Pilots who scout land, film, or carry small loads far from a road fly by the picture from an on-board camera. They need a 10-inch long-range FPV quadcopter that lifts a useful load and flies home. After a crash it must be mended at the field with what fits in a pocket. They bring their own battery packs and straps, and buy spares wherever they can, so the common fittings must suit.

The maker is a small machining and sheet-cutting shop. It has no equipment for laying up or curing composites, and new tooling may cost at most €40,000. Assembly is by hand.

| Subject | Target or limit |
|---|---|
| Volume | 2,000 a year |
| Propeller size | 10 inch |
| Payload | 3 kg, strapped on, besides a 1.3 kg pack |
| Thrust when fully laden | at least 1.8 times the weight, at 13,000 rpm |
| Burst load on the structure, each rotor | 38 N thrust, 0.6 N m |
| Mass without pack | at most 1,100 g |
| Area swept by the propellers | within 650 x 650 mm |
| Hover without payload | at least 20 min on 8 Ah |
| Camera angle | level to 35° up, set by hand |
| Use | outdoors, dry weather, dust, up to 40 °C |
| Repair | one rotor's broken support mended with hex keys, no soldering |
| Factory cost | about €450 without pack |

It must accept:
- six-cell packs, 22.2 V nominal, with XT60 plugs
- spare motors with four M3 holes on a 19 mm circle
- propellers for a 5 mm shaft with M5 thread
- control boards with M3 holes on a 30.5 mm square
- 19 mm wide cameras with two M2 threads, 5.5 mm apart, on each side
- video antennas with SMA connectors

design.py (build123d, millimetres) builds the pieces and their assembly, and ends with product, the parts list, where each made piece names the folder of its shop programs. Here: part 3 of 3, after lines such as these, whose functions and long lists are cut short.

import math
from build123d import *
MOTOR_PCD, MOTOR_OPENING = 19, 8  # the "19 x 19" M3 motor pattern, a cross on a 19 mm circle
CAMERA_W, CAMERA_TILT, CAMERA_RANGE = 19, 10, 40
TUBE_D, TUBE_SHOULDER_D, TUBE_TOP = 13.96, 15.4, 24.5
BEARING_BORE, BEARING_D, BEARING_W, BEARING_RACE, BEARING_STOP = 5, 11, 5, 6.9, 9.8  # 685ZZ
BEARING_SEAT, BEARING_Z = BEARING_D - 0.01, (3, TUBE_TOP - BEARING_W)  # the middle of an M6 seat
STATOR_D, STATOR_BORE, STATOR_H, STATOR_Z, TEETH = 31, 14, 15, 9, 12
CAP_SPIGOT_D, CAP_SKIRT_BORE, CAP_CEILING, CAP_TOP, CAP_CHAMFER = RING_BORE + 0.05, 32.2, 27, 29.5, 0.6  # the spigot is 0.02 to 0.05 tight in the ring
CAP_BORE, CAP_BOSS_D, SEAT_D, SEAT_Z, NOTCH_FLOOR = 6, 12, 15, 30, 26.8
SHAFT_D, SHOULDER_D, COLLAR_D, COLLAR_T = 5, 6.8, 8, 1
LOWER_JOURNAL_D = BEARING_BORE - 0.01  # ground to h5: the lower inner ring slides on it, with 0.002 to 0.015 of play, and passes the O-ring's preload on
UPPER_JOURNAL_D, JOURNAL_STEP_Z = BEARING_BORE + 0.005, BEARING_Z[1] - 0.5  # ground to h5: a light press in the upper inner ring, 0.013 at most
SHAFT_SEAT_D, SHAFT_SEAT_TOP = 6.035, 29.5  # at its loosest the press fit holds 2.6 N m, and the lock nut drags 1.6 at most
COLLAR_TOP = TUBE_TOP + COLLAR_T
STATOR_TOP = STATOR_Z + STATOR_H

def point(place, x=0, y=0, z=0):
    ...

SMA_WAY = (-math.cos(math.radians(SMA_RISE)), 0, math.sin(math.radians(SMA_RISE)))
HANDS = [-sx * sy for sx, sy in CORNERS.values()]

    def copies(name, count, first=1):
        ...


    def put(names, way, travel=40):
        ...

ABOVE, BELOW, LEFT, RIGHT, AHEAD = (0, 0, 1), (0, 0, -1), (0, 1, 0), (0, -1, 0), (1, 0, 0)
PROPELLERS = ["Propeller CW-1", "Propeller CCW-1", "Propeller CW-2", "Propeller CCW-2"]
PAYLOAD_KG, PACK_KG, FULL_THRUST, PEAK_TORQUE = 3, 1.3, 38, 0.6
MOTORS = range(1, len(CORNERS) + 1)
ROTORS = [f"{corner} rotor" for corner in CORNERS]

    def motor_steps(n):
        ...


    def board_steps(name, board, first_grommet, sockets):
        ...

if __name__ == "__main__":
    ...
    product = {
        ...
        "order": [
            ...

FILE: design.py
            put([*copies("Standoff", 2), *copies("Standoff", 2, 7)], ABOVE), put(copies("Lip screw", 4), BELOW),
            *[{"group": f"brace {k}", "steps": [{"put": [f"Brace-{k}"]}, put(copies("Press nut", 4, 4 * k + 1), BELOW, 10)]} for k in (1, 2)],
            put("@brace 1", BELOW, 20), put("@brace 2", BELOW, 20), put(copies("Brace screw", 8), ABOVE, 20),
            *[step for n in MOTORS for step in motor_steps(n)], put(copies("Lead sleeve", 4), ABOVE, 20), put(copies("Lead cover", 4), ABOVE, 20),
            # The battery and capacitor leads are soldered to the speed controller on the bench, over a preheater; the motor leads once it is on its screws.
            *board_steps("speed controller", "Speed controller board-1", 1, ["Harness socket-1"]), put("Harness plug-1", AHEAD, 6),
            {"group": "heat sink", "steps": [{"put": ["Heat sink-1"]}, put(copies("Thermal pad", 2), BELOW, 10)]}, put("@heat sink", ABOVE), put(copies("Stack spacer", 4), ABOVE),
            # The flight controller comes with its four plug leads soldered on, and is tested with them.
            *board_steps("flight controller", "Flight controller board-1", 5, ["Harness socket-2", "USB socket-1"]), put(copies("Stack lock nut", 4), ABOVE, 15), put("Harness plug-2", AHEAD, 6),
            put("Capacitor cushion-1", ABOVE), put("Capacitor-1", ABOVE), {"put": ["Capacitor tie-1"], "in_place": "tied"},
            put(copies("Transmitter spacer", 4), ABOVE), put(["Video transmitter-1", "Video transmitter heat sink-1"], ABOVE), put(copies("Transmitter screw", 4), BELOW, 20),
            put("Transmitter plug-1", RIGHT, 8), put("Radio receiver-1", ABOVE), put("Receiver plug-1", (-1, 0, 0), 6),
            {"group": "tail", "steps": [{"put": ["Tail holder-1"]}, put(["GPS module-1", "GPS patch antenna-1"], BELOW, 20),
                                        {"put": ["SMA jack-1"], "path": [[-10 * v for v in SMA_WAY], [0, 0, -30]]}, put("SMA nut-1", SMA_WAY, 15), put("T antenna-1", BELOW, 20),
                                        {"put": ["Antenna hub tie-1", "Antenna whip tie-1"], "in_place": "tied"}]},
            put("@tail", ABOVE, 50), put(["MMCX plug-1", "MMCX plug sleeve-1"], LEFT, 5), put("GPS plug-1", RIGHT, 10), put("Receiver coax plug-1", ABOVE, 5),
            {"put": ["GPS wire tie-1"], "in_place": "tied"}, put(["Video antenna plug-1", "Video antenna stem-1", "Video antenna head-1"], SMA_WAY, 15),
            put(["Battery plug-1", "Battery plug hood-1", *copies("Battery plug pin", 2)], ABOVE), {"put": ["Battery lead tie-1"], "in_place": "tied"},
            {"group": "camera cage", "steps": [{"put": ["Camera-1", "Camera lens barrel-1", "Camera lens-1"]}, put("Camera plug-1", point(Rot(0, -CAMERA_TILT, 0), -1), 8),
                                               *[put(names, way, 15) for k, way in ((1, LEFT), (2, RIGHT))
                                                 for names in (f"Camera plate-{k}", copies("Camera washer", 2, 2 * k - 1), copies("Camera screw", 2, 2 * k - 1))]]},
            put("@camera cage", ABOVE, 50), {"put": ["Camera wire tie-1"], "in_place": "tied"},  # the camera's screws stay a turn slack until the deck is on
            put("Deck-1", ABOVE, 20), put(copies("Deck screw", 8), ABOVE, 20), put("Battery pad-1", ABOVE, 20),
            put(PROPELLERS, ABOVE, 25), *[put([f"Propeller nut-{n}", f"Propeller nut insert-{n}"], ABOVE, 15) for n in MOTORS]],
        "show": [{"move": {"camera tilt": 25}, "seconds": 1},
                 {"move": {name: 360 * hand for name, hand in zip(ROTORS, HANDS)}, "seconds": 1.5},
                 {"move": {name: 2880 * hand for name, hand in zip(ROTORS, HANDS)}, "seconds": 3, "steady": True},
                 {"move": {"camera tilt": 0}, "seconds": 0.8}],
        "spec": {"grams": 950, "volts": 22.2, "use": "outdoor", "rpm": 13000,
                 "loads": [{"on": "Motor base-1", "newtons": FULL_THRUST, "way": list(ABOVE)}, {"joint": ROTORS[0], "newton_metres": PEAK_TORQUE}]},
        "tolerances": {
            "Motor base": {"datums": [[MOTOR_PCD / 2 - 2, 0, 0], [0, TUBE_D / 2, STATOR_Z + 5]],
                           "features": [*[{"at": [0, 0, z + BEARING_W / 2], "size": "JS6", "position": 0.02, "ra": 0.8} for z in BEARING_Z],
                                        *[{"at": [(BEARING_SEAT + BEARING_STOP) / 4, 0, z], "place": 0.02} for z in (BEARING_Z[0] + BEARING_W, BEARING_Z[1])]]},
            "Motor shaft": {"features": [*[{"at": [d / 2, 0, z + BEARING_W / 2], "size": "h5", "ra": 0.4} for d, z in zip((LOWER_JOURNAL_D, UPPER_JOURNAL_D), BEARING_Z)],
                                         {"at": [SHAFT_SEAT_D / 2, 0, COLLAR_TOP + 1], "size": "h5"}, {"at": [(SHAFT_D + SHOULDER_D) / 4, 0, TUBE_TOP], "place": 0.02}]},
            "Motor cap": {"features": [{"at": [CAP_BORE / 2, 0, CAP_CEILING], "size": "H6"}, {"at": [CAP_SPIGOT_D / 2, 0, STATOR_TOP + 1.5], "size": "h6", "position": 0.02}]},
            "Flux ring": {"features": [{"at": [0, 0, STATOR_TOP], "size": "H6"}]}},
    }
